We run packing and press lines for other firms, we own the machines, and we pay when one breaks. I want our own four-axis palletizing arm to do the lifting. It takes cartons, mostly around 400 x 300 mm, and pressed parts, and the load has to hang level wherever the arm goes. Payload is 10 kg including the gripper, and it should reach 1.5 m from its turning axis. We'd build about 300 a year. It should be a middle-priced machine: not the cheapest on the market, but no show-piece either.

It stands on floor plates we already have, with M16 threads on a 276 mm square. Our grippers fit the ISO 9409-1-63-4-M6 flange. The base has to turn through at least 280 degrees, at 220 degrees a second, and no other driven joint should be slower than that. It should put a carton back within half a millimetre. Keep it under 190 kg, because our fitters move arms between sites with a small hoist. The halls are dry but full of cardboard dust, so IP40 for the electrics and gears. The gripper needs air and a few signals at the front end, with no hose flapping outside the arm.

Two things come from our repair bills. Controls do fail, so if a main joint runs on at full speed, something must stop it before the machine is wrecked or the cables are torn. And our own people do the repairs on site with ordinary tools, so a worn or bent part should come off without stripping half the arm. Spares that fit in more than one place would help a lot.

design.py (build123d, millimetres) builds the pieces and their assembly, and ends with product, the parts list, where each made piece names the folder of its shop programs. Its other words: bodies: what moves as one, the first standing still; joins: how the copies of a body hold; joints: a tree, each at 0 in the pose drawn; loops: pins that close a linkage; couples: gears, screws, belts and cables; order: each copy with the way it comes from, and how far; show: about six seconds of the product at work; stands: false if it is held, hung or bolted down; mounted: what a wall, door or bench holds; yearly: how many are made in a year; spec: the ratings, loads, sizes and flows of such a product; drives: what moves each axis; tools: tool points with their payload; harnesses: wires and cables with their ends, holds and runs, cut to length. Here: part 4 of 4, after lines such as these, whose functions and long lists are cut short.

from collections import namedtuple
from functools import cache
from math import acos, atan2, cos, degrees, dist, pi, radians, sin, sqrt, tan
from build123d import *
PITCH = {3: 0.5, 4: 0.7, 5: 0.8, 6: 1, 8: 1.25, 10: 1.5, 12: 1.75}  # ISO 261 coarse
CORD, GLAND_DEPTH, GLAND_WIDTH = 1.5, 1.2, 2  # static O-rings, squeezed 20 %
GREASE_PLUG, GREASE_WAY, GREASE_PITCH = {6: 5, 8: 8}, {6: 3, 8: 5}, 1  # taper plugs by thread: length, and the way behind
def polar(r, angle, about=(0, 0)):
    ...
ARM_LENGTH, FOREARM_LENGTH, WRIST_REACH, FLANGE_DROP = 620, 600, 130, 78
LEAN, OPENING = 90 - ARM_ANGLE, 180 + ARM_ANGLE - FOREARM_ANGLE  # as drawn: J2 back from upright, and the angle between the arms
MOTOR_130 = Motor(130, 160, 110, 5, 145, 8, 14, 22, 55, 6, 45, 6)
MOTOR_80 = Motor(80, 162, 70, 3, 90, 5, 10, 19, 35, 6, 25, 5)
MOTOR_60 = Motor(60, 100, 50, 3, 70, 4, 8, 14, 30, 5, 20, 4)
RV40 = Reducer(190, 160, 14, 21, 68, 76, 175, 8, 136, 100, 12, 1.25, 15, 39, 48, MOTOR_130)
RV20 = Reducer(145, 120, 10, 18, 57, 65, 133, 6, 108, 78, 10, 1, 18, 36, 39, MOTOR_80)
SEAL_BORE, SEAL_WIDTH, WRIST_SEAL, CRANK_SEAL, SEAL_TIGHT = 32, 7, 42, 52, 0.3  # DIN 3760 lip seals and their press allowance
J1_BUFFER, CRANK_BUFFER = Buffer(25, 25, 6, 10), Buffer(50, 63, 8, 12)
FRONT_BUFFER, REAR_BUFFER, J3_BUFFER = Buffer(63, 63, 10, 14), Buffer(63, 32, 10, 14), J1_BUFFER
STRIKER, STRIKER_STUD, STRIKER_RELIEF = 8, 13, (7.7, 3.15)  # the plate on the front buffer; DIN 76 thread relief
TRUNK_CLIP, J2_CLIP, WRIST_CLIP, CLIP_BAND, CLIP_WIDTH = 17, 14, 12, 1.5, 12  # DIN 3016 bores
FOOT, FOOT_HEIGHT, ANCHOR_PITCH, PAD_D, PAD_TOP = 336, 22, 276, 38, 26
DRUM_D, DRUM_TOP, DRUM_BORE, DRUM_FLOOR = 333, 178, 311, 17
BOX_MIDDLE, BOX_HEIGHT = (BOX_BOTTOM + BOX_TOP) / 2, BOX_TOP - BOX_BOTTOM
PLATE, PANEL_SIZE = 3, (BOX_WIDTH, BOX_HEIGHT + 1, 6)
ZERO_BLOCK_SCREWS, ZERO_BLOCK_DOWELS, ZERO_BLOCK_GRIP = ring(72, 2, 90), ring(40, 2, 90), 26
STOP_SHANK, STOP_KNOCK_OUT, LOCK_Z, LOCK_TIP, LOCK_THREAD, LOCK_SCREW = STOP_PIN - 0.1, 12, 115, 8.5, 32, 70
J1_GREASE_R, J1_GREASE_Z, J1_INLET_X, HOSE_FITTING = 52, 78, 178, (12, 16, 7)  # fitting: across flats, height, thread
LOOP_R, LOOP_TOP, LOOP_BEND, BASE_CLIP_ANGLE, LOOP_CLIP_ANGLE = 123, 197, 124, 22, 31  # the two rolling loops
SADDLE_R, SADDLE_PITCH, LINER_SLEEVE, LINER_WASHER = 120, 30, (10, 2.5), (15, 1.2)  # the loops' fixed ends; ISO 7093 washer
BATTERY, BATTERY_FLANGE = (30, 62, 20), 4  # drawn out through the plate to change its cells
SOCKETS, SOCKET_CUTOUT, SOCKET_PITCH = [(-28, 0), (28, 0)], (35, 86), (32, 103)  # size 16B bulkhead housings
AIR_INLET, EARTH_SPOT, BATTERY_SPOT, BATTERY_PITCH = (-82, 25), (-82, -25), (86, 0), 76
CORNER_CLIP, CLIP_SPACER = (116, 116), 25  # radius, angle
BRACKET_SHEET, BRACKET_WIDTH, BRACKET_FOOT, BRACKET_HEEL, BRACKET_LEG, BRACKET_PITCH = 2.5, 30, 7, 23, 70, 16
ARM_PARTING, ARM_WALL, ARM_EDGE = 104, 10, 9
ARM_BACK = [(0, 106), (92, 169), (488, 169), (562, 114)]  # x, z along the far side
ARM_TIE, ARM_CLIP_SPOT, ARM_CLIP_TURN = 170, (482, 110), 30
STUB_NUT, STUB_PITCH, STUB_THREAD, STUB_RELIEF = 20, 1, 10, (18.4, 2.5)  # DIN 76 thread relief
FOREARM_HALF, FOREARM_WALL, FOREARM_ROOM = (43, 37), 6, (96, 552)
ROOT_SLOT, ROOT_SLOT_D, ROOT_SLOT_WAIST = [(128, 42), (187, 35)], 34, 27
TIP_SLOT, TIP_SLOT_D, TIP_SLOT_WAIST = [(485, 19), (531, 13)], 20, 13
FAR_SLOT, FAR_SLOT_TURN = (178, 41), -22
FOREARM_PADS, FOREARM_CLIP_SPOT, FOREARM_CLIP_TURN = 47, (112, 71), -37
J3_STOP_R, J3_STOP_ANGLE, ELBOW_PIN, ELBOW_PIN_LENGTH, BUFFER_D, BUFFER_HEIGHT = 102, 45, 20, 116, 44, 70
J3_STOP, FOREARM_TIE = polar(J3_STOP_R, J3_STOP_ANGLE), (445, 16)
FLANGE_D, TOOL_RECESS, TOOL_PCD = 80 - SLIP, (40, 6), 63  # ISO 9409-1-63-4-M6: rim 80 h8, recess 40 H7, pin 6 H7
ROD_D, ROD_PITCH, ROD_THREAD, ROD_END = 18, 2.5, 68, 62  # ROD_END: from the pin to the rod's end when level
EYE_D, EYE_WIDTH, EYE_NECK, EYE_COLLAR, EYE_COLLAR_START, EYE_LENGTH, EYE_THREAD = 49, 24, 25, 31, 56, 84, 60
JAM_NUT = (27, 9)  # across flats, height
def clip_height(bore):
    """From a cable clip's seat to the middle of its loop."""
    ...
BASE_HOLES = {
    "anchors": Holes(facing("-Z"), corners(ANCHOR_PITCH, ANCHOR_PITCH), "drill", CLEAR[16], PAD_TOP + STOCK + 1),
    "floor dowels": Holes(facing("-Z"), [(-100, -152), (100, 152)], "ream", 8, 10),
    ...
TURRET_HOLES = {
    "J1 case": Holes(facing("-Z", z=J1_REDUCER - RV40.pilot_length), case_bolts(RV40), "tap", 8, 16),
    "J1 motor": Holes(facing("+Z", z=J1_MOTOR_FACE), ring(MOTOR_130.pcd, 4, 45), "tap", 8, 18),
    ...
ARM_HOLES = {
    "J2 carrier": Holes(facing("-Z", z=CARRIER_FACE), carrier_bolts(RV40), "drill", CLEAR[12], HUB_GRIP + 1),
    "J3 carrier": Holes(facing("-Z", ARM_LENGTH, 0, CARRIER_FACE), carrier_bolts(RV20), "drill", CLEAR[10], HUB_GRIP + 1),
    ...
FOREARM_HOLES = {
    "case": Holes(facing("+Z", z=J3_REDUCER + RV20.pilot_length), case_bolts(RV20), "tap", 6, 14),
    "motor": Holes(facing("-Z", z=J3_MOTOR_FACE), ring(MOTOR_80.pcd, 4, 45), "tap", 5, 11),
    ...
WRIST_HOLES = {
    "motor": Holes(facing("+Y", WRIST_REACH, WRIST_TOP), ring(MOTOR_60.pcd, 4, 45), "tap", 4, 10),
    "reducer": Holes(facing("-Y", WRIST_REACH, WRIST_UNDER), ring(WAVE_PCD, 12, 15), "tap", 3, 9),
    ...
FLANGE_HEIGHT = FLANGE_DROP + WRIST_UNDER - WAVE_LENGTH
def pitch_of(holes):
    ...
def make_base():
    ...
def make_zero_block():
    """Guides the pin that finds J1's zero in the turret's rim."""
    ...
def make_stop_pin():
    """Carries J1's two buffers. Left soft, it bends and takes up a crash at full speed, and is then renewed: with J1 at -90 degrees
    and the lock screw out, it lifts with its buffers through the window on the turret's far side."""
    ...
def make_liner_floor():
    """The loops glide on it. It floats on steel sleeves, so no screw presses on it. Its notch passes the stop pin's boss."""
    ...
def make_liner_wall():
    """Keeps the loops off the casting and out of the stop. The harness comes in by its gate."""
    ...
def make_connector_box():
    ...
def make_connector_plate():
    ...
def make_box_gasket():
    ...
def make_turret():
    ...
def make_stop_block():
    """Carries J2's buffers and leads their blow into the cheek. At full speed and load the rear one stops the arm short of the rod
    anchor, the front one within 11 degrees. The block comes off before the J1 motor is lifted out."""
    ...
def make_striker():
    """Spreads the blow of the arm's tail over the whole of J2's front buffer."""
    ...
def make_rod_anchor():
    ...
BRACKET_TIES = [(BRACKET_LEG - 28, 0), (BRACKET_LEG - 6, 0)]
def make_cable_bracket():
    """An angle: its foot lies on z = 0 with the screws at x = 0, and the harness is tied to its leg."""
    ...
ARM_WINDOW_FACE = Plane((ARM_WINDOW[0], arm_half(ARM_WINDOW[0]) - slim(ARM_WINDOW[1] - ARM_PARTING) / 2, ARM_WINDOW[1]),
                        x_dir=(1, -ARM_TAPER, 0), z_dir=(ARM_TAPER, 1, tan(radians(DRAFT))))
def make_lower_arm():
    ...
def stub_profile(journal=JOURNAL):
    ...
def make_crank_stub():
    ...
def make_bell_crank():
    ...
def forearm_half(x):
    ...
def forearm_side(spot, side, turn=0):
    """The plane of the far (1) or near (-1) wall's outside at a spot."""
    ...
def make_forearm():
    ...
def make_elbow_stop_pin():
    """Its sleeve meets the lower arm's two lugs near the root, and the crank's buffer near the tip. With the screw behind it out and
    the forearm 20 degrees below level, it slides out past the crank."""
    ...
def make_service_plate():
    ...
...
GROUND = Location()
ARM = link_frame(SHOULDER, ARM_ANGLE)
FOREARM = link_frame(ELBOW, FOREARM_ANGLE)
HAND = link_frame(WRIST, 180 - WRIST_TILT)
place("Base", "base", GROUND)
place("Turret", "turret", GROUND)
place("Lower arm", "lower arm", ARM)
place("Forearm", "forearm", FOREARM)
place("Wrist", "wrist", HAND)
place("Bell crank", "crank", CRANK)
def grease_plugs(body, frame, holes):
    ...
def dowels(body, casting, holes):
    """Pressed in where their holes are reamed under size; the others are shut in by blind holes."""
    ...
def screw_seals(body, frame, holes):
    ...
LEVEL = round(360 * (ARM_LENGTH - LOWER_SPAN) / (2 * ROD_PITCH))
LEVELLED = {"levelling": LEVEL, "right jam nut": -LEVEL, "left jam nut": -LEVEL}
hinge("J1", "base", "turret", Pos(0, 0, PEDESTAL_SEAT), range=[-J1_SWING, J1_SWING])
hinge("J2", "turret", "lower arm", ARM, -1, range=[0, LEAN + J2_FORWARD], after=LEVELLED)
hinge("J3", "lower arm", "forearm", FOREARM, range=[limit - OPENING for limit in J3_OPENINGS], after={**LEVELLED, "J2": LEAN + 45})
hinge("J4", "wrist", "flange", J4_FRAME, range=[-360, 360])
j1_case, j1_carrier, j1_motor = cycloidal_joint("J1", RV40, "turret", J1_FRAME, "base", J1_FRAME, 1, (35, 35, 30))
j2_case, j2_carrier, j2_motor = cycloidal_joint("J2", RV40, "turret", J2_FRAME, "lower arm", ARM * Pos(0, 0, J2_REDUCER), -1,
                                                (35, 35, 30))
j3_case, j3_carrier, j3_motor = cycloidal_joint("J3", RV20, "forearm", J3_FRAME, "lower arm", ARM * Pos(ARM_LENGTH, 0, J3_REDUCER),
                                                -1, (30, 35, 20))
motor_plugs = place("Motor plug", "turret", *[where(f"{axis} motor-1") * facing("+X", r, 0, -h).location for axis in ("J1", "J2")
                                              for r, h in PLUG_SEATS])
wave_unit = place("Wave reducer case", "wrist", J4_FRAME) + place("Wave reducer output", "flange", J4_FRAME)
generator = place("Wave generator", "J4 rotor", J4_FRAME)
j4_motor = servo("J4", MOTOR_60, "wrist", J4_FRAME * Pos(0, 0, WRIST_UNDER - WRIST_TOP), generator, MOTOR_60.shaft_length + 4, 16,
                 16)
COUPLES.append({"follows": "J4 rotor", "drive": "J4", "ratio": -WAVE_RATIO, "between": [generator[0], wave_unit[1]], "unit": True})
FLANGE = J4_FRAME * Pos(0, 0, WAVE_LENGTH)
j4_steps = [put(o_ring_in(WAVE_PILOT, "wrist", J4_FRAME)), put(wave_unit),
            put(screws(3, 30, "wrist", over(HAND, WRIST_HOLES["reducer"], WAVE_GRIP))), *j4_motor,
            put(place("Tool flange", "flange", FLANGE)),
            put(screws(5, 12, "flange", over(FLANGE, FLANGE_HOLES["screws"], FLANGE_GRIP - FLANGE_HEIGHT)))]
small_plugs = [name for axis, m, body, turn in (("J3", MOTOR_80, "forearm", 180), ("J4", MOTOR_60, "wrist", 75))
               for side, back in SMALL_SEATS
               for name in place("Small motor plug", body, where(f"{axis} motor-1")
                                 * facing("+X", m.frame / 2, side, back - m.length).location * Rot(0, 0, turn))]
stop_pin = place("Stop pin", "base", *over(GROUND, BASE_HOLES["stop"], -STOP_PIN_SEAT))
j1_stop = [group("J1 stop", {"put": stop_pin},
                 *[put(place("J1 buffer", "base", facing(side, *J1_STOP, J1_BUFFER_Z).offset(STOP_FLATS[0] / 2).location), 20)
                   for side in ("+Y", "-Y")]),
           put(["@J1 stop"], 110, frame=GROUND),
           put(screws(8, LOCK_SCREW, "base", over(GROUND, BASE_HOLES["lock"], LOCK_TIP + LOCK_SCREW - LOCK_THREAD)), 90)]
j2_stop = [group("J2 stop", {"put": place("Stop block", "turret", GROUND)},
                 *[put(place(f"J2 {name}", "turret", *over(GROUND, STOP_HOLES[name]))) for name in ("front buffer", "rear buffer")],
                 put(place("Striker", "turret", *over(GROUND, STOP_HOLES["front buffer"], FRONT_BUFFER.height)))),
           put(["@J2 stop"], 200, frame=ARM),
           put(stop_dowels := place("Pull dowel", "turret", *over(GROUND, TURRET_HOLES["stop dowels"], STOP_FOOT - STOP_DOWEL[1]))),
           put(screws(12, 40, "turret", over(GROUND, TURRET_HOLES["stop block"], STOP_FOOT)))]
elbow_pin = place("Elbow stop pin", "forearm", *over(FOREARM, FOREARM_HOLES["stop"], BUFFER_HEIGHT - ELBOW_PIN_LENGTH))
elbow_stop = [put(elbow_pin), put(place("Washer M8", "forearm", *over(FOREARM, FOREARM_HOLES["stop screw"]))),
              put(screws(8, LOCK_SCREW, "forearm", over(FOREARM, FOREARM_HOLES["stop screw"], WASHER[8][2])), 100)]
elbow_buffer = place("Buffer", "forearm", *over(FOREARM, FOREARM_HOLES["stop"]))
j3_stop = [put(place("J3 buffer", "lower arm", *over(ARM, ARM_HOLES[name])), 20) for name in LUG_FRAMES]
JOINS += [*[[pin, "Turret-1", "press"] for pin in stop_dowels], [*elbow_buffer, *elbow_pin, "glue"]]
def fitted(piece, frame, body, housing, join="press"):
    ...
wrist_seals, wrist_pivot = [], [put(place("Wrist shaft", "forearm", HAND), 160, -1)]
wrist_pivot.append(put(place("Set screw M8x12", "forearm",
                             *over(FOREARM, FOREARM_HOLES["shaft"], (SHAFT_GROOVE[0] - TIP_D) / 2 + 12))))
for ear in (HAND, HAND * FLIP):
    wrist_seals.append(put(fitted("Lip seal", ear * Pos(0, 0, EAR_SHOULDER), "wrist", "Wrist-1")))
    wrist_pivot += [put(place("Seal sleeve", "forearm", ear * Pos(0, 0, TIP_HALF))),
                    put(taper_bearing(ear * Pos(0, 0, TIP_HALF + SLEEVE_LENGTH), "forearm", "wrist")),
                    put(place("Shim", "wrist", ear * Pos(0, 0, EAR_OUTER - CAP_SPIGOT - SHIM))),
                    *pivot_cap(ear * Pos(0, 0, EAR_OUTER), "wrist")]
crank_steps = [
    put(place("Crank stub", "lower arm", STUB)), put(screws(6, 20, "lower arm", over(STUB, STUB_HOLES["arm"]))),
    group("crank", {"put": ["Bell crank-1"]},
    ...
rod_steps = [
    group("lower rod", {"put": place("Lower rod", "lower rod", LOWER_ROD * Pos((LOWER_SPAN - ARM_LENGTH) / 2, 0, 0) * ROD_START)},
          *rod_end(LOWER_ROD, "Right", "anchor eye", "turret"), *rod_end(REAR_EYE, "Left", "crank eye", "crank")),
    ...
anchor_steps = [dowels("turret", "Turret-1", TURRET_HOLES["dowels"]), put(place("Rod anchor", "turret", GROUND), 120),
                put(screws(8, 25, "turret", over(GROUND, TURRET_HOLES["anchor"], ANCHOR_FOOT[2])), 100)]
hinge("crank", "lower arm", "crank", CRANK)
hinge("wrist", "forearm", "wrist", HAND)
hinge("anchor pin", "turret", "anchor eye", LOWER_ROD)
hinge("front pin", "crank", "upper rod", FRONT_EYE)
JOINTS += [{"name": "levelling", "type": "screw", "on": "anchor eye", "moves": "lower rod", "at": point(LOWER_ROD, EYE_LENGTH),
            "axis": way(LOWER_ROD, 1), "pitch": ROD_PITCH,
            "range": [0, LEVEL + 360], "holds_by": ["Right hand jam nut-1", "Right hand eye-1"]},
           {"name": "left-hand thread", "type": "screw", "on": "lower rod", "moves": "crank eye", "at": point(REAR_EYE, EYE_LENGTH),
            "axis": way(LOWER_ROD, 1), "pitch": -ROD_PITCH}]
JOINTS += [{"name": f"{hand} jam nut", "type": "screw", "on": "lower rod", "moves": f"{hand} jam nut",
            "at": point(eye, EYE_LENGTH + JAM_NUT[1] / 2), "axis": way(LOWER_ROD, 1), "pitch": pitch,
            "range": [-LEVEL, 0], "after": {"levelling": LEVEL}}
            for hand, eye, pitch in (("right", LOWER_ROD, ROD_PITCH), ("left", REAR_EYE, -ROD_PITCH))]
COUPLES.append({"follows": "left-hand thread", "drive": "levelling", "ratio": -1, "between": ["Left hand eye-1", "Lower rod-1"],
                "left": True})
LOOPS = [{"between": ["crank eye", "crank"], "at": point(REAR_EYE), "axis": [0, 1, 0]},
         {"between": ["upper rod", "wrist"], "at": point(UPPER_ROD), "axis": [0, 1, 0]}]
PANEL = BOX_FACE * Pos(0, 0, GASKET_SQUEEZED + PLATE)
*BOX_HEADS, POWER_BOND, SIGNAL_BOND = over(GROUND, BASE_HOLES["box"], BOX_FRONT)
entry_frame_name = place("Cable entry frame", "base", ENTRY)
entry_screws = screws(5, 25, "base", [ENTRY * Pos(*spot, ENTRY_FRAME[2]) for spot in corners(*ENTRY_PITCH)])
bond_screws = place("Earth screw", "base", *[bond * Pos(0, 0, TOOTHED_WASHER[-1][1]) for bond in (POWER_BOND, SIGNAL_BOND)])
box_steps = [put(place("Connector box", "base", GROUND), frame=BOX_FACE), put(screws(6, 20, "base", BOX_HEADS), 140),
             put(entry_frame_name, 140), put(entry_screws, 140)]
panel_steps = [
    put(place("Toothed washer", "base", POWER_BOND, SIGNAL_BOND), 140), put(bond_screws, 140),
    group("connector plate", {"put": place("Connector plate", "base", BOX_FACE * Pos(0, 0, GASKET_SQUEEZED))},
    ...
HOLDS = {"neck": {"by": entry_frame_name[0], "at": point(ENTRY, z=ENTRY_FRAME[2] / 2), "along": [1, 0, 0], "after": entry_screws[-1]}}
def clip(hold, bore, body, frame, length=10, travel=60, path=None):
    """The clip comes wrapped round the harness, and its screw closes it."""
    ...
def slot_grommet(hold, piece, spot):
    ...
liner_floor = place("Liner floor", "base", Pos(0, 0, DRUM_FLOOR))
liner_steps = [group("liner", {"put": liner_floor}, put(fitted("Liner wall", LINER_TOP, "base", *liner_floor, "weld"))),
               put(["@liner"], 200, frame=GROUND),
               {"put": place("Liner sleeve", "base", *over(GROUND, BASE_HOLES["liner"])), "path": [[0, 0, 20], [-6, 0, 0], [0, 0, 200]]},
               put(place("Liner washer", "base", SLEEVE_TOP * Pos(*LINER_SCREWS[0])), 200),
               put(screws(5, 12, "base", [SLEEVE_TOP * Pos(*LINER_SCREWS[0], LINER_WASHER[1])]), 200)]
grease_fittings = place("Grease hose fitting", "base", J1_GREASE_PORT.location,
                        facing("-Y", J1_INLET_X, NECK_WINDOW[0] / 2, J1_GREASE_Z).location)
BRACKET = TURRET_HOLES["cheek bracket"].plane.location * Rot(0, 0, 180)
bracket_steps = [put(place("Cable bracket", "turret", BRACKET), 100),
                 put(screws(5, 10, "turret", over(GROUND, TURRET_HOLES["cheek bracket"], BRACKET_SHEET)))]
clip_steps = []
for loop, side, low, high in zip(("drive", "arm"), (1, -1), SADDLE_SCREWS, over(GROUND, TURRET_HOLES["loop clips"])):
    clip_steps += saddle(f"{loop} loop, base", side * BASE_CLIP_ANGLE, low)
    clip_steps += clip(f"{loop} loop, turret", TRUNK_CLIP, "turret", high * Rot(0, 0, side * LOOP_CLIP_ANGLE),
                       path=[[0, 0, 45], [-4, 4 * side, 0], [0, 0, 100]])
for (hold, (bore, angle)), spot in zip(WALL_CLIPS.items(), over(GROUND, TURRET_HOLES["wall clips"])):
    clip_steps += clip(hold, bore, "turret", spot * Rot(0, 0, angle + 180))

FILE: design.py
CORNER = over(GROUND, TURRET_HOLES["corner clip"])[0] * Rot(0, 0, CORNER_CLIP[1])
clip_steps += [
    put(place("Clip spacer", "turret", CORNER), 100),
    *clip("corner", TRUNK_CLIP, "turret", CORNER * Pos(0, 0, CLIP_SPACER), 10 + CLIP_SPACER, 100),
    *clip("arm", TRUNK_CLIP, "lower arm", over(ARM, ARM_HOLES["upper clip"])[0] * Rot(0, 0, 90 + ARM_CLIP_TURN)),
    *clip("forearm", TRUNK_CLIP, "forearm", over(FOREARM, FOREARM_HOLES["clip"])[0] * Rot(0, 0, 90 + FOREARM_CLIP_TURN)),
    slot_grommet("root slot", "Root grommet", ROOT_SLOT[1]), slot_grommet("tip slot", "Tip grommet", TIP_SLOT[1]),
    *clip("wrist", WRIST_CLIP, "wrist", over(HAND, WRIST_HOLES["clip"])[0])]

zero_steps = [dowels("base", "Base-1", BASE_HOLES["block dowels"]),
              put(place("Zero block", "base", BASE_HOLES["block"].plane.location)),
              put(screws(6, 35, "base", over(GROUND, BASE_HOLES["block"], ZERO_BLOCK_GRIP)))]

ORDER = [
    group("turret", {"put": ["Turret-1"]}, grease_plugs("turret", GROUND, TURRET_HOLES["J1 grease"]),
          grease_plugs("turret", GROUND, TURRET_HOLES["J2 grease"]), *j1_case, *bracket_steps),
    group("column", {"put": ["Base-1"]}, *j1_stop, *liner_steps, *[put([name], 20) for name in grease_fittings],
          grease_plugs("base", GROUND, BASE_HOLES["inlet"]), screw_seals("base", GROUND, BASE_HOLES["carrier seals"]),
          put(["@turret"], 120, frame=GROUND), *j1_carrier),
    {"put": ["@column"]}, *zero_steps, *anchor_steps, *j1_motor, *j2_case, *j2_stop,
    group("lower arm", {"put": ["Lower arm-1"]}, screw_seals("lower arm", ARM, ARM_HOLES["J2 seals"]),
          screw_seals("lower arm", ARM, ARM_HOLES["J3 seals"]), grease_plugs("lower arm", ARM, ARM_HOLES["J2 grease"]),
          grease_plugs("lower arm", ARM, ARM_HOLES["J3 grease"]), *j3_stop,
          put(fitted("Edge guard", ARM * ARM_WINDOW_FACE.location, "lower arm", "Lower arm-1", "glue"))),
    put(["@lower arm"], 120, frame=ARM), *j2_carrier, *j2_motor,
    group("forearm", {"put": ["Forearm-1"]}, *elbow_stop, *j3_case, *j3_motor, put(elbow_buffer),
          grease_plugs("forearm", FOREARM, FOREARM_HOLES["grease"]),
          put(fitted("Edge guard", FOREARM * forearm_side(FAR_SLOT, 1, FAR_SLOT_TURN).location, "forearm", "Forearm-1", "glue"))),
    put(["@forearm"], 60, -1, FOREARM), *j3_carrier,
    group("wrist", {"put": ["Wrist-1"]}, *wrist_seals, *j4_steps, grease_plugs("wrist", HAND, WRIST_HOLES["grease"])),
    {"put": ["@wrist"], "from": way(HAND, 1), "travel": 100}, *wrist_pivot, *crank_steps, *rod_steps,
    put(motor_plugs, 30), put(small_plugs[:2], 20), put(small_plugs[2:], 20), *clip_steps, *box_steps, *panel_steps]

# ---------------------------------------------------------------- wiring
# The cabinet, which is left out, holds the mains breaker, the four drives with their current limits, the 24 V supply with a 2 A
# fuse for each brake and for the tool, and the two-channel stop circuit, which cuts the drives and drops the brakes.
#   X1  motor phases from the drives, 220 V, on 16 A contacts. Rated and peak: J1 7 and 16 A, J2 8 and 15.3 A, both on 1.5 mm2;
#       J3 4.2 and 11 A on 0.75; J4 2.8 A, which covers its peak, on 0.5. An earth core and a screen to each motor; brakes of J1
#       to J3, 24 V 0.9 A each. 41 and 42 are its earth screws, wired to the plate and to the base casting.
#   X2  four encoders, 5 V 0.15 A and a serial pair each, to their drives; tool supply 24 V 1 A, two inputs and two outputs.
#       41 is its earth screw, wired to the base casting.
#   Each screen has a contact of its own at both ends: it is earthed at the motor's frame and goes on to the drive.
#   The battery, 3.6 V, keeps the encoders' turn counts. A 6 mm hose takes air to the forearm.


def round_j1(radius, angle, z):
    return point(GROUND, *polar(radius, angle), z)


def end(on, by, frame, at, out, **more):
    return {"on": on, "by": by, "at": point(frame, *at), "out": way(frame, *out), **more}


ENDS = {
    "X1": end("Connector plate-1", "heavy-duty 42", PANEL, (*SOCKETS[0], -SOCKET_BACK), (0, 0, -1), drawn="Bulkhead socket-1",
              amps=16, keyed="coding pin left"),
    "X2": end("Connector plate-1", "heavy-duty 42", PANEL, (*SOCKETS[1], -SOCKET_BACK), (0, 0, -1), drawn="Bulkhead socket-2",
              amps=16, keyed="coding pin right"),
    "battery": end("Battery pack-1", "Micro-Fit 2x4", where("Battery pack-1"), (0, 0, -BATTERY[2]), (0, 0, -1), row=[0, 0, 1]),
    "earth": end(earth_stud[0], "ring M6", PANEL, (*EARTH_SPOT, -PLATE), (0, 1, 0), row=[-1, 0, 0]),
    "power bond": end(bond_screws[0], "ring M6", POWER_BOND, (0, 0, TOOTHED_WASHER[-1][1]), (0, -1, 0), row=[1, 0, 0]),
    "signal bond": end(bond_screws[1], "ring M6", SIGNAL_BOND, (0, 0, TOOTHED_WASHER[-1][1]), (0, -1, 0), row=[1, 0, 0]),
    "air in": end("Air union-1", "fitting", PANEL, (*AIR_INLET, -FITTING_BACK), (0, 0, -1)),
    "air out": end("Air union-2", "fitting", where("Air union-2"), (0, 0, -FITTING_BACK), (0, 0, -1)),
    "tool": end("Service plate-1", "M12 8", where("Tool socket-1"), (0, 0, -FITTING_BACK), (0, 0, -1), drawn="Tool socket-1"),
}
PLUG_KINDS = ("power", "encoder")
for plug, name in zip(motor_plugs, [f"{axis} {kind}" for axis in ("J1", "J2") for kind in PLUG_KINDS]):
    outlet = Vector(0, 1, 0) if name == "J1 encoder" else Vector(0, 0, -1)
    ENDS[name] = end(f"{name[:2]} motor-1", "M23 7", Pos(*point(where(plug), z=PLUG_LENGTH - PLUG_D / 2)), outlet * PLUG_D / 2, outlet,
                     drawn=plug, amps=23, keyed=f"{name[3:]} keyway")
for plug, name in zip(small_plugs, [f"{axis} {kind}" for axis in ("J3", "J4") for kind in PLUG_KINDS]):
    ENDS[name] = end(f"{name[:2]} motor-1", "M17 7", where(plug), (SMALL_GLAND[1], 0, SMALL_GLAND[2]), (1, 0, 0), drawn=plug,
                     keyed=f"{name[3:]} keyway", fitted_in_place=True)

HOLDS |= {
    "cheek": {"tie": "Cable bracket-1", "along": way(BRACKET, y=1),
              "at": point(BRACKET, BRACKET_HEEL - BRACKET_SHEET - TRUNK_CLIP / 2 - 0.5, 0, (BRACKET_TIES[0][0] + BRACKET_TIES[1][0]) / 2)},
    "hub": {"tie": "Lower arm-1", "at": point(ARM, ARM_TIE, 0, ARM_BACK[1][1] - ARM_WALL - 9), "along": way(ARM, 1)},
    "service fork": {"at": point(FOREARM, 290, 20, -8), "along": way(FOREARM, 1)},
    "tip": {"tie": "Forearm-1", "at": point(FOREARM, *FOREARM_TIE, forearm_half(FOREARM_TIE[0]) - FOREARM_WALL - 6),
            "along": way(FOREARM, 1, 0, -0.1)},
}


def braided(*via):
    return {"via": list(via), "cover": "braid"}


def rolling_loop(name, side):
    """Half of the harness lies out along the liner's floor, turns up in a half circle and comes back under the turret."""
    low = DRUM_FLOOR + LINER_SLEEVE[1] + clip_height(TRUNK_CLIP)
    radius = (LOOP_TOP - low) / 2
    bend = [(LOOP_BEND + degrees(out / LOOP_R), z) for out, z in (polar(radius, a, (0, low + radius)) for a in range(-90, 91, 45))]
    length = round(radians(2 * LOOP_BEND - BASE_CLIP_ANGLE - LOOP_CLIP_ANGLE) * LOOP_R + pi * radius, -1)
    points = [(60, low), (90, low), *bend, (90, LOOP_TOP), (60, LOOP_TOP)]
    return braided(f"{name} loop, base", length, *[round_j1(LOOP_R, side * a, z) for a, z in points], f"{name} loop, turret")


def service_loop(start, length, points, finish, **more):
    """A turn of slack in the connector box, so that the plate can be wired and laid aside. Points: x, y, and height over the middle."""
    return {"via": [start, length, *[[x, y, BOX_MIDDLE + z] for x, y, z in points], finish], **more}


RUNS = [
    service_loop("neck", 380, [(270, 8, -16), (286, 42, -40), (286, 82, -34), (279, 100, 4), (268, 76, 42), (264, 28, 42), (284, -14, 12)],
                 "X1", cover="ties"),
    service_loop("neck", 300, [(270, -10, -6), (288, -40, -16), (280, -70, -32), (254, -55, -46), (256, -12, -42), (285, 20, -14)],
                 "X2", cover="ties"),
    service_loop("neck", 290, [(266, -14, 0), (290, -55, -4), (292, -95, -4), (262, -100, 10), (252, -72, 32), (285, -72, 34)], "air in"),
    service_loop("X1", 310, [(302, -50, -10), (300, -70, -48), (270, -40, -52), (248, -50, -52), (236, -70, -42)], "power bond"),
    service_loop("X2", 310, [(304, 45, -15), (302, 60, -52), (262, 30, -52), (246, 48, -52), (236, 70, -42)], "signal bond"),
    ["X2", 140, "battery"], ["X1", 80, "earth"],
    braided("neck", 155, [160, 14, 50], "drive loop, base"), braided("neck", 155, [160, -14, 50], "arm loop, base"),
    rolling_loop("drive", 1), rolling_loop("arm", -1),
    ["drive loop, turret", 155, "J1 power"], ["drive loop, turret", 275, [118, 25, 250], [100, 55, 350], "J1 encoder"],
    braided("drive loop, turret", 174, round_j1(116, 0, 220), "J2 first"), braided("J2 first", 77, "J2 last"),
    ["J2 last", 270, [-60, -135, 320], "J2 power"], ["J2 last", 305, [-45, -140, 310], [-100, -205, 385], "J2 encoder"],
    braided("arm loop, turret", 165, round_j1(127, 0, 222), "tub"),
    braided("tub", 185, round_j1(132, 62, 258), round_j1(135, 90, 258), "corner"), braided("corner", 115, "cheek"),
    braided("cheek", 348, point(ARM, 0, 0, 145), "hub"),
    braided("hub", 338, point(ARM, 260, 2, 142), point(ARM, 350, 22, 122), point(ARM, 430, 64, 118), "arm"),
    braided("arm", 565, *[point(FOREARM, *polar(r, a), z)
                          for r, a, z in ((122, -125, 64), (124, -165, 58), (126, 150, 58), (128, 110, 58), (134, 70, 58))], "forearm"),
    braided("forearm", 145, point(FOREARM, 168, 50, 30), "root slot"), ["root slot", 220, "J3 power"], ["root slot", 250, "J3 encoder"],
    braided("forearm", 205, point(FOREARM, 185, 44, 30), "service fork"), ["service fork", 90, "tool"], ["service fork", 120, "air out"],
    ["service fork", 175, point(FOREARM, 380, -6, 5), "tip"], braided("tip", 120, "tip slot"),
    braided("tip slot", 290, *[point(HAND, *p) for p in ((-50, 30, -105), (5, 32, -135), (65, 22, -110))], "wrist"),
    ["wrist", 75, "J4 power"], ["wrist", 76, "J4 encoder"],
]

POWER_CORES = (("U", "brown"), ("V", "black"), ("W", "grey"), ("PE", "green-yellow"), ("brake+", "red"), ("brake-", "blue"))
ENCODER_CORES = (("5V", "red", 0.15), ("0V", "black", 0.15), ("SD+", "blue", 0.01), ("SD-", "violet", 0.01),
                 ("BAT+", "orange", 0.001), ("BAT-", "brown", 0.001))
TOOL_CORES = (("24V", "brown", 1), ("0V", "blue", 1), ("in 1", "white", 0.01), ("in 2", "green", 0.01), ("out 1", "yellow", 0.4),
              ("out 2", "grey", 0.4))
SCREEN, WAYS = ("screen", "bare", 0), 7  # each cable takes seven ways of its socket
CABLES = []
WIRES = [["PE", pin, f"{stud}.1", "2.5 mm2 green-yellow"]
         for pin, stud in (("X1.41", "earth"), ("X1.42", "power bond"), ("X2.41", "signal bond"))]


def cable(kind, d, socket, first_pin, to, prefix, cores):
    CABLES.append({"kind": kind, "d": d, "from": socket, "to": to,
                   "cores": [[net if net == "PE" else f"{prefix} {net}", str(first_pin + k), str(k + 1), colour, amps]
                             for k, (net, colour, amps) in enumerate([*cores, SCREEN])]})


for k, (axis, size, d, amps) in enumerate((("J1", "4x1.5+2x0.5", 8.5, 7), ("J2", "4x1.5+2x0.5", 8.5, 8),
                                           ("J3", "4x0.75+2x0.25", 6.9, 4.2), ("J4", "4x0.5", 6.2, 2.8))):
    loads = (amps, amps, amps, 0) + (0.9, 0.9) * (axis != "J4")
    cable(f"{size} screened robot cable", d, "X1", WAYS * k + 1, f"{axis} power", axis,
          [(*core, load) for core, load in zip(POWER_CORES, loads)])
    cable("6x0.14 screened twisted-pair robot cable", 5, "X2", WAYS * k + 1, f"{axis} encoder", axis, ENCODER_CORES)
    WIRES += [[f"{axis} {net}", f"battery.{2 * k + n + 1}", f"X2.{WAYS * k + n + 5}", f"AWG26 {colour}", amps]
              for n, (net, colour, amps) in enumerate(ENCODER_CORES[4:])]
cable("6x0.14 screened robot cable", 5, "X2", 4 * WAYS + 1, "tool", "tool", TOOL_CORES)
CABLES.append({"kind": "PU hose 6x4", "d": 6, "from": "air in", "to": "air out"})
GREASE_ENDS = {name: end(fitting, "fitting", where(fitting), (0, 0, HOSE_FITTING[1]), (0, 0, 1))
               for name, fitting in zip(("pedestal", "inlet"), grease_fittings)}
HARNESSES = [{"name": "Arm", "after": small_plugs[-1], "ends": ENDS, "holds": HOLDS, "runs": RUNS, "wires": WIRES, "cables": CABLES},
             {"name": "J1 grease line", "after": grease_fittings[-1], "ends": GREASE_ENDS, "runs": [["pedestal", 118, "inlet"]],
              "cables": [{"kind": "nylon grease hose 6x3", "d": 6, "from": "inlet", "to": "pedestal"}]}]


# ---------------------------------------------------------------- the list of pieces
RED, BLACK = "#e0301c paint", "#1c1c1c paint"


def thread(d, pitch, start, end, male=False, **more):
    return {"male": male, "d": d, "pitch": pitch, "from": list(start), "to": list(end), **more}


def tapped(*sets):
    return [thread(h.d, pitch_of(h), point(spot), point(spot, z=-h.depth)) for h in sets if h.kind == "tap"
            for spot in over(GROUND, h)]


def made(name, material, finish, threads=()):
    return {name: {"folder": name.lower().replace(" ", "_"), "material": material, "finish": finish,
                   **({"threads": threads} if threads else {})}}


def bought(name, what, finish, material, grams, threads=(), **more):
    return {name: {"bought": what, "finish": finish, "material": material, "grams": grams,
                   **({"threads": threads} if threads else {}), **more}}


def servo_pieces(axis, m, what, stator, rotor):
    if m is MOTOR_130:
        sockets = [thread(PLUG_THREAD[0], 1.5, (r, 0, -h), (r + PLUG_THREAD[1], 0, -h), True) for r, h in PLUG_SEATS]
    else:
        sockets = [thread(SMALL_THREAD[0], 1, *[(m.frame / 2 + out, side, back - m.length) for out in (0, SMALL_THREAD[1])], True)
                   for side, back in SMALL_SEATS]
    what = f"AC servo motor {m.frame} frame 220 V {what}, 3000 rpm rated and 5000 at most, IP65, with shaft seal and multi-turn absolute encoder"
    return bought(f"{axis} motor", what, BLACK, "aluminium", stator, sockets) | bought(f"{axis} rotor", what, "steel", "steel",
                                                                                       rotor, tapped(shaft_thread(m)))


def reducer_pieces(size, rv, what, case, carrier, crank):
    return (bought(f"{size} reducer case", what, "blackened steel", "steel", case) | bought(f"{size} reducer carrier", what,
            "steel", "steel", carrier, tapped(carrier_threads(rv)))
            | bought(f"{size} reducer crankshaft", what, "steel", "steel", crank))


def buffer_piece(name, b, kind, grams, *threads):
    return bought(name, f"urethane buffer {b.d}x{b.height}, {kind}, with steel stud M{b.thread}x{b.stud}", "#c02a18 plastic",
                  "TPU", grams, [thread(b.thread, PITCH[b.thread], (0, 0, 0), (0, 0, -b.stud), True), *threads])


def rod_threads(centres):
    length = centres - 2 * ROD_END
    return [thread(ROD_D, ROD_PITCH, (0, 0, 0), (0, 0, ROD_THREAD), True),
            thread(ROD_D, ROD_PITCH, (0, 0, length), (0, 0, length - ROD_THREAD), True, left=True)]


EYE_THREAD_SPAN = ((EYE_LENGTH, 0, 0), (EYE_LENGTH - EYE_THREAD, 0, 0))
WAVE_NAME, TAPER_NAME = "strain wave reducer unit size 20, 50:1, with crossed-roller output bearing", "tapered roller bearing 32005 X, 25x47x15"
BALL_NAME = "sealed ball bearing 6002-2RS, 15x32x9, greased for life"
# The A356 castings are heat-treated to T6 before they are machined, and the 42CrMo4 bar is bought tempered; neither is a step
PIECES = {
    **made("Base", "cast iron", RED), **made("Zero block", "steel C45", RED),
    **made("Stop pin", "structural steel S355", "blackened steel"),
    **made("Liner floor", "PP", "grey plastic"), **made("Liner wall", "PP", "grey plastic"),
    **made("Connector box", "aluminium A356", RED), **made("Connector plate", "steel DC01", RED),
    **made("Box gasket", "rubber NBR", "black rubber"),
    **made("Turret", "ductile iron", RED), **made("Rod anchor", "ductile iron", RED),
    **made("Stop block", "ductile iron", RED),
    **made("Striker", "steel C45", "blackened steel",
           [thread(FRONT_BUFFER.thread, PITCH[FRONT_BUFFER.thread], (0, 0, -STRIKER_STUD), (0, 0, -STRIKER_RELIEF[1]), True)]),
    **made("Cable bracket", "steel DC01", "zinc steel"), **made("Elbow stop pin", "alloy steel 42CrMo4", "blackened steel"),
    **made("Lower arm", "aluminium A356", RED), **made("Crank stub", "alloy steel 42CrMo4", "blackened steel",
            [thread(STUB_NUT, STUB_PITCH, (0, 0, stub_profile()[-1][1]), (0, 0, stub_profile()[-1][1] - STUB_THREAD), True)]),
    **made("Bell crank", "aluminium A356", RED), **made("Forearm", "aluminium A356", RED), **made("Service plate", "steel DC01", RED),
    **made("Wrist", "aluminium A356", RED), **made("Wrist shaft", "alloy steel 42CrMo4", "blackened steel"),
    **made("Seal sleeve", "steel C45", "blackened steel"),
    **made("Pivot cap", "aluminium 6061-T6", RED), **made("Tool flange", "steel C45", "nickel"),
    **made("Lower rod", "steel C45", RED, rod_threads(ARM_LENGTH)),
    **made("Upper rod", "steel C45", RED, rod_threads(FOREARM_LENGTH)),
    **made("Right hand eye", "steel C45", RED, [thread(ROD_D, ROD_PITCH, *EYE_THREAD_SPAN)]),
    **made("Left hand eye", "steel C45", RED, [thread(ROD_D, ROD_PITCH, *EYE_THREAD_SPAN, left=True)]),
    **made("Rod pin", "alloy steel 42CrMo4", RED), **made("Pin spacer", "steel C45", "blackened steel"),
    **made("Large pinion", "case-hardening steel 16MnCr5", "steel"),
    **made("Small pinion", "case-hardening steel 16MnCr5", "steel"),
    **servo_pieces("J1", MOTOR_130, "1.5 kW 4.8 Nm, 24 V brake of 15 Nm", 6600, 1900),
    **servo_pieces("J2", MOTOR_130, "2 kW 6.4 Nm, 24 V brake of 15 Nm", 7300, 2200),
    **servo_pieces("J3", MOTOR_80, "750 W 2.4 Nm, 24 V brake of 4 Nm", 2800, 800),
    **servo_pieces("J4", MOTOR_60, "400 W 1.27 Nm", 1000, 300),
    **reducer_pieces("Large", RV40, "cycloidal reducer of the RV-40E class, 105:1, 412 Nm, with main bearings and lip seal", 3600,
                     5300, 200),
    **reducer_pieces("Small", RV20, "cycloidal reducer of the RV-20E class, 81:1, 167 Nm, with main bearings and lip seal", 1700,
                     2780, 110),
    **bought("Wave reducer case", WAVE_NAME, RED, "steel", 480),
    **bought("Wave reducer output", WAVE_NAME, "steel", "steel", 350, tapped(WAVE_THREADS)),
    **bought("Wave generator", WAVE_NAME, "steel", "steel", 150),
    **bought("Taper bearing cone", TAPER_NAME, "steel", "steel", 75),
    **bought("Taper bearing cup", TAPER_NAME, "steel", "steel", 40),
    **bought("Eye bearing inner", BALL_NAME, "steel", "steel", 10), **bought("Eye bearing outer", BALL_NAME, "steel", "steel", 20),
    **bought("Lip seal", "steel-cored lip seal DIN 3760 A 32x42x7", "black rubber", "rubber NBR", 7),
    **bought("Crank seal", "steel-cored lip seal DIN 3760 A 32x52x7", "black rubber", "rubber NBR", 14),
    **bought("Circlip", "circlip DIN 472 32x1.2", "blackened steel", "spring steel", 2, flexible=True),
    **bought("Clip spacer", "round spacer 10x5.3x25", "zinc steel", "steel", 11),
    **bought("Toothed washer", "toothed lock washer DIN 6798 A 6.4", "zinc steel", "spring steel", 0.4),
    **bought("Buffer", f"urethane sleeve {BUFFER_D}x{ELBOW_PIN}x{BUFFER_HEIGHT}, 90 Shore A", "#c02a18 plastic", "TPU", 100),
    **buffer_piece("J1 buffer", J1_BUFFER, "90 Shore A", 23), **buffer_piece("J2 rear buffer", REAR_BUFFER, "90 Shore A", 190),
    **buffer_piece("J2 front buffer", FRONT_BUFFER, "90 Shore A, tapped steel end disc", 370,
                   thread(FRONT_BUFFER.thread, PITCH[FRONT_BUFFER.thread], (0, 0, FRONT_BUFFER.height),
                          (0, 0, FRONT_BUFFER.height - FRONT_BUFFER.stud))),
    **buffer_piece("J3 buffer", J3_BUFFER, "90 Shore A", 23),
    **buffer_piece("Crank buffer", CRANK_BUFFER, "cellular, 65 J and 5 kN at 28 mm, steel end disc", 170),
    **bought("Pull dowel", "hardened dowel pin with extractor thread ISO 8735 16x40", "steel", "steel", 56),
    **bought("Saddle clamp", f"rubber-lined two-screw saddle clamp, {TRUNK_CLIP} mm", "black rubber", "steel", 14),
    **bought("Liner sleeve", "round spacer 10x5.3x2.5", "zinc steel", "steel", 1),

    **bought("Liner washer", "large washer ISO 7093 5", "zinc steel", "steel", 1.5),
    **bought("Washer M8", "hardened washer ISO 7092 8, 300 HV", "blackened steel", "steel", 1.5),
    **bought("Washer M10", "hardened washer ISO 7092 10, 300 HV", "blackened steel", "steel", 2),
    **bought("Washer M12", "hardened washer ISO 7092 12, 300 HV", "blackened steel", "steel", 3),
    **bought("Root grommet", "slit cable grommet for a 34 mm hole in a 6 mm wall, bore 12", "black rubber", "rubber EPDM", 10),
    **bought("Tip grommet", "slit cable grommet for a 20 mm hole in a 6 mm wall, bore 12", "black rubber", "rubber EPDM", 3),
    **bought("Edge guard", "oval edge grommet for an 84x44 opening", "black rubber", "rubber EPDM", 8),
    **bought("Cable entry frame", "split cable entry frame 98x58, IP54, with strain-relieving inserts", "black plastic", "PA6", 75),
    **bought("Grease hose fitting", "push-in grease fitting for 6 mm hose, M8x1 taper", "nickel", "brass", 10,
             [thread(8, GREASE_PITCH, (0, 0, 0), (0, 0, -HOSE_FITTING[2]), True)]),
    **bought("Shim", "shim ring DIN 988 37x47x0.5", "steel", "steel", 2.5),
    **bought("Stub nut", "self-locking bearing nut GUK M20x1", "zinc steel", "steel", 30,
             [thread(STUB_NUT, STUB_PITCH, (0, 0, 0), (0, 0, LOCKNUT[1]))]),
    **bought("Right hand jam nut", "thin nut ISO 4035 M18", RED, "steel", 26,
             [thread(ROD_D, ROD_PITCH, (0, 0, 0), (0, 0, JAM_NUT[1]))]),
    **bought("Left hand jam nut", "thin nut ISO 4035 M18 left-hand", RED, "steel", 26,
             [thread(ROD_D, ROD_PITCH, (0, 0, 0), (0, 0, JAM_NUT[1]), left=True)]),
    **bought("Motor plug", "angled circular servo plug, size 20-15, 7 poles, 500 V 23 A, IP67, with cable clamp", BLACK, "aluminium", 70,
             [thread(PLUG_THREAD[0], 1.5, (0, 0, 0), (0, 0, PLUG_THREAD[1] + 3))]),
    **bought("Small motor plug", "angled screened servo plug M17, 7 poles, 630 V 14 A, IP67, with cable clamp", BLACK, "zinc", 40,
             [thread(SMALL_THREAD[0], 1, (0, 0, 0), (0, 0, SMALL_THREAD[1] + 2))]),
    **bought("Bulkhead socket", "heavy-duty bulkhead connector size 16B, 40 poles and earth, 500 V 16 A", "grey paint", "aluminium",
             200),
    **bought("Air union", "push-in bulkhead union for 6 mm hose, M12x1", "nickel", "brass", 20,
             [thread(12, 1, (0, 0, 0), (0, 0, -FITTING_BACK), True)]),
    **bought("Tool socket", "M12 panel socket, 8 poles, 30 V 2 A, back potted once wired", "nickel", "brass", 20,
             [thread(12, 1, (0, 0, 0), (0, 0, -FITTING_BACK), True)]),
    **bought("Panel nut", "panel nut M12x1", "nickel", "brass", 4, [thread(12, 1, (0, 0, 0), (0, 0, 4))]),
    **bought("Battery pack", "panel battery box for encoders, two 3.6 V primary AA cells, with fuse and blocking diodes",
             "black plastic", "ABS", 60),
    "Earth screw": {"bought": "ISO4762 M6x20", "finish": "zinc steel"}, "Earth nut": {"bought": "ISO4032 M6"},
    "Dowel 6x16": {"bought": "ISO2338 6x16"},
    "Set screw M8x12": {"bought": "ISO4026 M8x12"},
}
# Black screws are class 12.9 and go in with threadlocker, grease plugs with thread sealant; neither these nor the grease is listed
for name in PLACES:
    kind, _, size = name.rpartition(" ")
    if kind == "Screw":
        PIECES[name] = {"bought": f"ISO4762 {size}", "finish": "blackened steel"}
    elif kind == "O-ring":
        PIECES[name] = {"bought": f"ORING {size}x{CORD}"}
    elif kind == "Grease plug":
        d = int(size[1:])
        PIECES |= bought(name, f"taper screw plug DIN 906 {size}x1", "zinc steel", "steel", d // 4,
                         [thread(d, GREASE_PITCH, (0, 0, 0), (0, 0, -GREASE_PLUG[d]), True)])
    elif kind == "Cable clip":
        PIECES |= bought(name, f"rubber-lined cable clip DIN 3016, {size} mm", "black rubber", "steel", int(size) // 2)


def copies(name, shape):
    return [spot * shape for spot in PLACES[name]]


if __name__ == "__main__":
    assembly = Compound(children=[
        where("Base-1") * make_base(),  # Base-1
        where("Turret-1") * make_turret(),  # Turret-1
        where("Lower arm-1") * make_lower_arm(),  # Lower arm-1
        where("Forearm-1") * make_forearm(),  # Forearm-1
        where("Wrist-1") * make_wrist(),  # Wrist-1
        where("Bell crank-1") * make_bell_crank(),  # Bell crank-1
        *copies("Large pinion", make_large_pinion()),  # Large pinion
        where("Small pinion-1") * make_small_pinion(),  # Small pinion-1
        where("Tool flange-1") * make_tool_flange(),  # Tool flange-1
        where("Wrist shaft-1") * make_wrist_shaft(),  # Wrist shaft-1
        *copies("Seal sleeve", make_seal_sleeve()),  # Seal sleeve
        *copies("Pivot cap", make_pivot_cap()),  # Pivot cap
        where("Crank stub-1") * make_crank_stub(),  # Crank stub-1
        where("Lower rod-1") * make_lower_rod(),  # Lower rod-1
        *copies("Right hand eye", make_right_hand_eye()),  # Right hand eye
        *copies("Rod pin", make_rod_pin()),  # Rod pin
        *copies("Left hand eye", make_left_hand_eye()),  # Left hand eye
        where("Upper rod-1") * make_upper_rod(),  # Upper rod-1
        where("Rod anchor-1") * make_rod_anchor(),  # Rod anchor-1
        where("Connector box-1") * make_connector_box(),  # Connector box-1
        where("Connector plate-1") * make_connector_plate(),  # Connector plate-1
        where("Box gasket-1") * make_box_gasket(),  # Box gasket-1
        where("Service plate-1") * make_service_plate(),  # Service plate-1
        where("Cable bracket-1") * make_cable_bracket(),  # Cable bracket-1
        *copies("Pin spacer", make_pin_spacer()),  # Pin spacer
        where("Stop pin-1") * make_stop_pin(),  # Stop pin-1
        where("Stop block-1") * make_stop_block(),  # Stop block-1
        where("Striker-1") * make_striker(),  # Striker-1
        where("Elbow stop pin-1") * make_elbow_stop_pin(),  # Elbow stop pin-1
        where("Liner floor-1") * make_liner_floor(),  # Liner floor-1
        where("Liner wall-1") * make_liner_wall(),  # Liner wall-1
        where("Zero block-1") * make_zero_block(),  # Zero block-1
        where("J1 motor-1") * servo_stator(MOTOR_130),  # J1 motor-1
        where("J1 rotor-1") * servo_rotor(MOTOR_130),  # J1 rotor-1
        where("J2 motor-1") * servo_stator(MOTOR_130),  # J2 motor-1
        where("J2 rotor-1") * servo_rotor(MOTOR_130),  # J2 rotor-1
        where("J3 motor-1") * servo_stator(MOTOR_80),  # J3 motor-1
        where("J3 rotor-1") * servo_rotor(MOTOR_80),  # J3 rotor-1
        where("J4 motor-1") * servo_stator(MOTOR_60),  # J4 motor-1
        where("J4 rotor-1") * servo_rotor(MOTOR_60),  # J4 rotor-1
        *copies("Large reducer carrier", reducer_carrier(RV40)),  # Large reducer carrier
        *copies("Large reducer case", reducer_case(RV40)),  # Large reducer case
        *copies("Large reducer crankshaft", reducer_crank(RV40)),  # Large reducer crankshaft
        where("Small reducer carrier-1") * reducer_carrier(RV20),  # Small reducer carrier-1
        where("Small reducer case-1") * reducer_case(RV20),  # Small reducer case-1
        *copies("Small reducer crankshaft", reducer_crank(RV20)),  # Small reducer crankshaft
        *copies("Air union", bulkhead_fitting(6)),  # Air union
        where("Battery pack-1") * battery_pack(),  # Battery pack-1
        where("Buffer-1") * round_part(*BUFFER),  # Buffer-1
        *copies("J1 buffer", stud_buffer(J1_BUFFER)),  # J1 buffer
        where("J2 front buffer-1") * stud_buffer(FRONT_BUFFER, FRONT_BUFFER.stud),  # J2 front buffer-1
        where("J2 rear buffer-1") * stud_buffer(REAR_BUFFER),  # J2 rear buffer-1
        *copies("J3 buffer", stud_buffer(J3_BUFFER)),  # J3 buffer
        where("Crank buffer-1") * stud_buffer(CRANK_BUFFER),  # Crank buffer-1
        where("Cable entry frame-1") * entry_frame(),  # Cable entry frame-1
        *copies("Edge guard", edge_guard()),  # Edge guard
        where("Root grommet-1") * grommet(ROOT_SLOT_D),  # Root grommet-1
        where("Tip grommet-1") * grommet(TIP_SLOT_D),  # Tip grommet-1
        *copies("Grease hose fitting", hose_fitting()),  # Grease hose fitting
        *copies("Small motor plug", small_plug()),  # Small motor plug
        *copies("Washer M8", washer(8)),  # Washer M8
        *copies("Washer M10", washer(10)),  # Washer M10
        *copies("Washer M12", washer(12)),  # Washer M12
        *copies("Bulkhead socket", bulkhead_socket()),  # Bulkhead socket
        *copies("Circlip", circlip()),  # Circlip
        where("Clip spacer-1") * round_part(*bar(10, 0, CLIP_SPACER, bore=5.3)),  # Clip spacer-1
        *copies("Dowel 6x16", round_part(*bar(6, 0, 16))),  # Dowel 6x16
        where("Earth nut-1") * nut(6, 10, 5.2),  # Earth nut-1
        *copies("Earth screw", cap_screw(6, 20)),  # Earth screw
        *copies("Eye bearing inner", round_part(*BALL_INNER)),  # Eye bearing inner
        *copies("Eye bearing outer", round_part(*BALL_OUTER)),  # Eye bearing outer
        *copies("Left hand jam nut", nut(ROD_D, *JAM_NUT)),  # Left hand jam nut
        *copies("Lip seal", lip_seal(WRIST_SEAL)),  # Lip seal
        where("Crank seal-1") * lip_seal(CRANK_SEAL),  # Crank seal-1
        *copies("Motor plug", round_part(*PLUG)),  # Motor plug
        *copies("Panel nut", nut(12, 17, 4)),  # Panel nut
        *copies("Right hand jam nut", nut(ROD_D, *JAM_NUT)),  # Right hand jam nut
        *copies("Shim", round_part(*SHIM_RING)),  # Shim
        *copies("Pull dowel", round_part(*PULL_DOWEL)),  # Pull dowel
        *copies("Saddle clamp", saddle_clamp()),  # Saddle clamp
        *copies("Liner sleeve", round_part(*bar(LINER_SLEEVE[0], 0, LINER_SLEEVE[1], 0.2, 5.3))),  # Liner sleeve
        where("Liner washer-1") * round_part(*bar(LINER_WASHER[0], 0, LINER_WASHER[1], 0.2, 5.3)),  # Liner washer-1
        where("Stub nut-1") * locknut(),  # Stub nut-1
        *copies("Taper bearing cone", round_part(*TAPER_CONE)),  # Taper bearing cone
        *copies("Taper bearing cup", round_part(*TAPER_CUP)),  # Taper bearing cup
        where("Tool socket-1") * bulkhead_fitting(9),  # Tool socket-1
        *copies("Toothed washer", round_part(*TOOTHED_WASHER)),  # Toothed washer
        where("Wave generator-1") * wave_generator(),  # Wave generator-1
        where("Wave reducer case-1") * wave_case(),  # Wave reducer case-1
        where("Wave reducer output-1") * wave_output(),  # Wave reducer output-1
        where("Cable clip 12-1") * cable_clip(WRIST_CLIP),  # Cable clip 12-1
        *copies("Cable clip 14", cable_clip(J2_CLIP)),  # Cable clip 14
        *copies("Cable clip 17", cable_clip(TRUNK_CLIP)),  # Cable clip 17
        *copies("Grease plug M6", set_screw(6, GREASE_PLUG[6])),  # Grease plug M6
        *copies("Grease plug M8", set_screw(8, GREASE_PLUG[8])),  # Grease plug M8
        *copies("O-ring 12", o_ring(12)),  # O-ring 12
        *copies("O-ring 14", o_ring(14)),  # O-ring 14
        where("O-ring 53-1") * o_ring(53),  # O-ring 53-1
        where("O-ring 68-1") * o_ring(68),  # O-ring 68-1
        where("O-ring 73-1") * o_ring(73),  # O-ring 73-1
        where("O-ring 98-1") * o_ring(98),  # O-ring 98-1
        *copies("O-ring 110", o_ring(110)),  # O-ring 110
        where("O-ring 120-1") * o_ring(120),  # O-ring 120-1
        *copies("O-ring 126", o_ring(126)),  # O-ring 126
        *copies("O-ring 160", o_ring(160)),  # O-ring 160
        *copies("Screw M3x8", cap_screw(3, 8)),  # Screw M3x8
        *copies("Screw M3x16", cap_screw(3, 16)),  # Screw M3x16
        *copies("Screw M3x30", cap_screw(3, 30)),  # Screw M3x30
        *copies("Screw M4x12", cap_screw(4, 12)),  # Screw M4x12
        *copies("Screw M4x16", cap_screw(4, 16)),  # Screw M4x16
        *copies("Screw M5x10", cap_screw(5, 10)),  # Screw M5x10
        *copies("Screw M5x12", cap_screw(5, 12)),  # Screw M5x12
        *copies("Screw M5x16", cap_screw(5, 16)),  # Screw M5x16
        *copies("Screw M5x20", cap_screw(5, 20)),  # Screw M5x20
        *copies("Screw M5x25", cap_screw(5, 25)),  # Screw M5x25
        where("Screw M5x35-1") * cap_screw(5, 35),  # Screw M5x35-1
        where("Screw M5x70-1") * cap_screw(5, 70),  # Screw M5x70-1
        *copies("Screw M6x20", cap_screw(6, 20)),  # Screw M6x20
        *copies("Screw M6x30", cap_screw(6, 30)),  # Screw M6x30
        *copies("Screw M6x35", cap_screw(6, 35)),  # Screw M6x35
        *copies("Screw M6x70", cap_screw(6, 70)),  # Screw M6x70
        *copies("Screw M8x20", cap_screw(8, 20)),  # Screw M8x20
        *copies("Screw M8x25", cap_screw(8, 25)),  # Screw M8x25
        *copies("Screw M8x30", cap_screw(8, 30)),  # Screw M8x30
        *copies("Screw M8x35", cap_screw(8, 35)),  # Screw M8x35
        where("Screw M8x55-1") * cap_screw(8, 55),  # Screw M8x55-1
        *copies("Screw M8x70", cap_screw(8, LOCK_SCREW)),  # Screw M8x70
        *copies("Screw M10x35", cap_screw(10, 35)),  # Screw M10x35
        *copies("Screw M12x35", cap_screw(12, 35)),  # Screw M12x35
        *copies("Screw M12x40", cap_screw(12, 40)),  # Screw M12x40
        where("Set screw M8x12-1") * set_screw(8, 12),  # Set screw M8x12-1
    ])


def reach(lean, droop, swing, turn):
    """Joint values for the lower arm leaning forward and the forearm drooping by so many degrees."""
    return {"J1": swing, "J2": LEAN + lean, "J3": 90 + lean - droop - OPENING, "J4": turn}


# Transport pose, for lifting by the turret's three eyebolts: J1 at 0, J2 at its rear limit and J3 folded to its lower limit.
product = {
    "name": "Four-axis palletizing arm, 10 kg, 1.5 m",
    "yearly": 300,
    "pieces": PIECES,
    "bodies": BODIES,
    "joins": JOINS,
    "joints": JOINTS,
    "loops": LOOPS,
    "couples": COUPLES,
    # Rated: the motor's torque times the ratio at 80 %, or the reducer's rating if that is less. Peak: at the drive's current limit.
    "drives": [{"joint": axis, "by": [f"{axis} motor-1", f"{axis} rotor-1"], "rated": rated, "peak": peak, "speed": speed,
                "brake": axis != "J4"}
               for axis, rated, peak, speed in (("J1", 400, 930, 220), ("J2", 412, 1029, 222), ("J3", 155, 412, 273),
                                                ("J4", 25, 56, 413))],
    "tools": [{"on": "Tool flange-1", "at": point(FLANGE, z=FLANGE_HEIGHT), "payload_kg": 10}],
    "harnesses": HARNESSES,
    "order": ORDER,
    "show": [{"move": {"levelling": LEVEL}, "seconds": 0.6}, {"move": LEVELLED, "seconds": 0.2},
             {"move": reach(15, 10, -45, 0), "seconds": 1.1}, {"move": reach(45, 50, -45, 0), "seconds": 0.9},
             {"move": reach(10, 5, -45, 0), "seconds": 0.9},
             {"move": reach(25, 0, 115, 180), "seconds": 1.4}, {"move": reach(55, 25, 115, 180), "seconds": 0.9},
             {"move": reach(0, 0, 0, 0), "seconds": 1.2}],
    "stands": False,
    "mounted": ["Base-1"],
    "spec": {"grams": 160000, "ip": 40, "mates": [["Tool flange-1", f"PCD {TOOL_PCD}"], ["Base-1", f"holes {ANCHOR_PITCH}"]],
             "loads": [{"on": "Tool flange-1", "newtons": 100, "way": [0, 0, -1], "at": point(FLANGE, z=FLANGE_HEIGHT)}]},
}
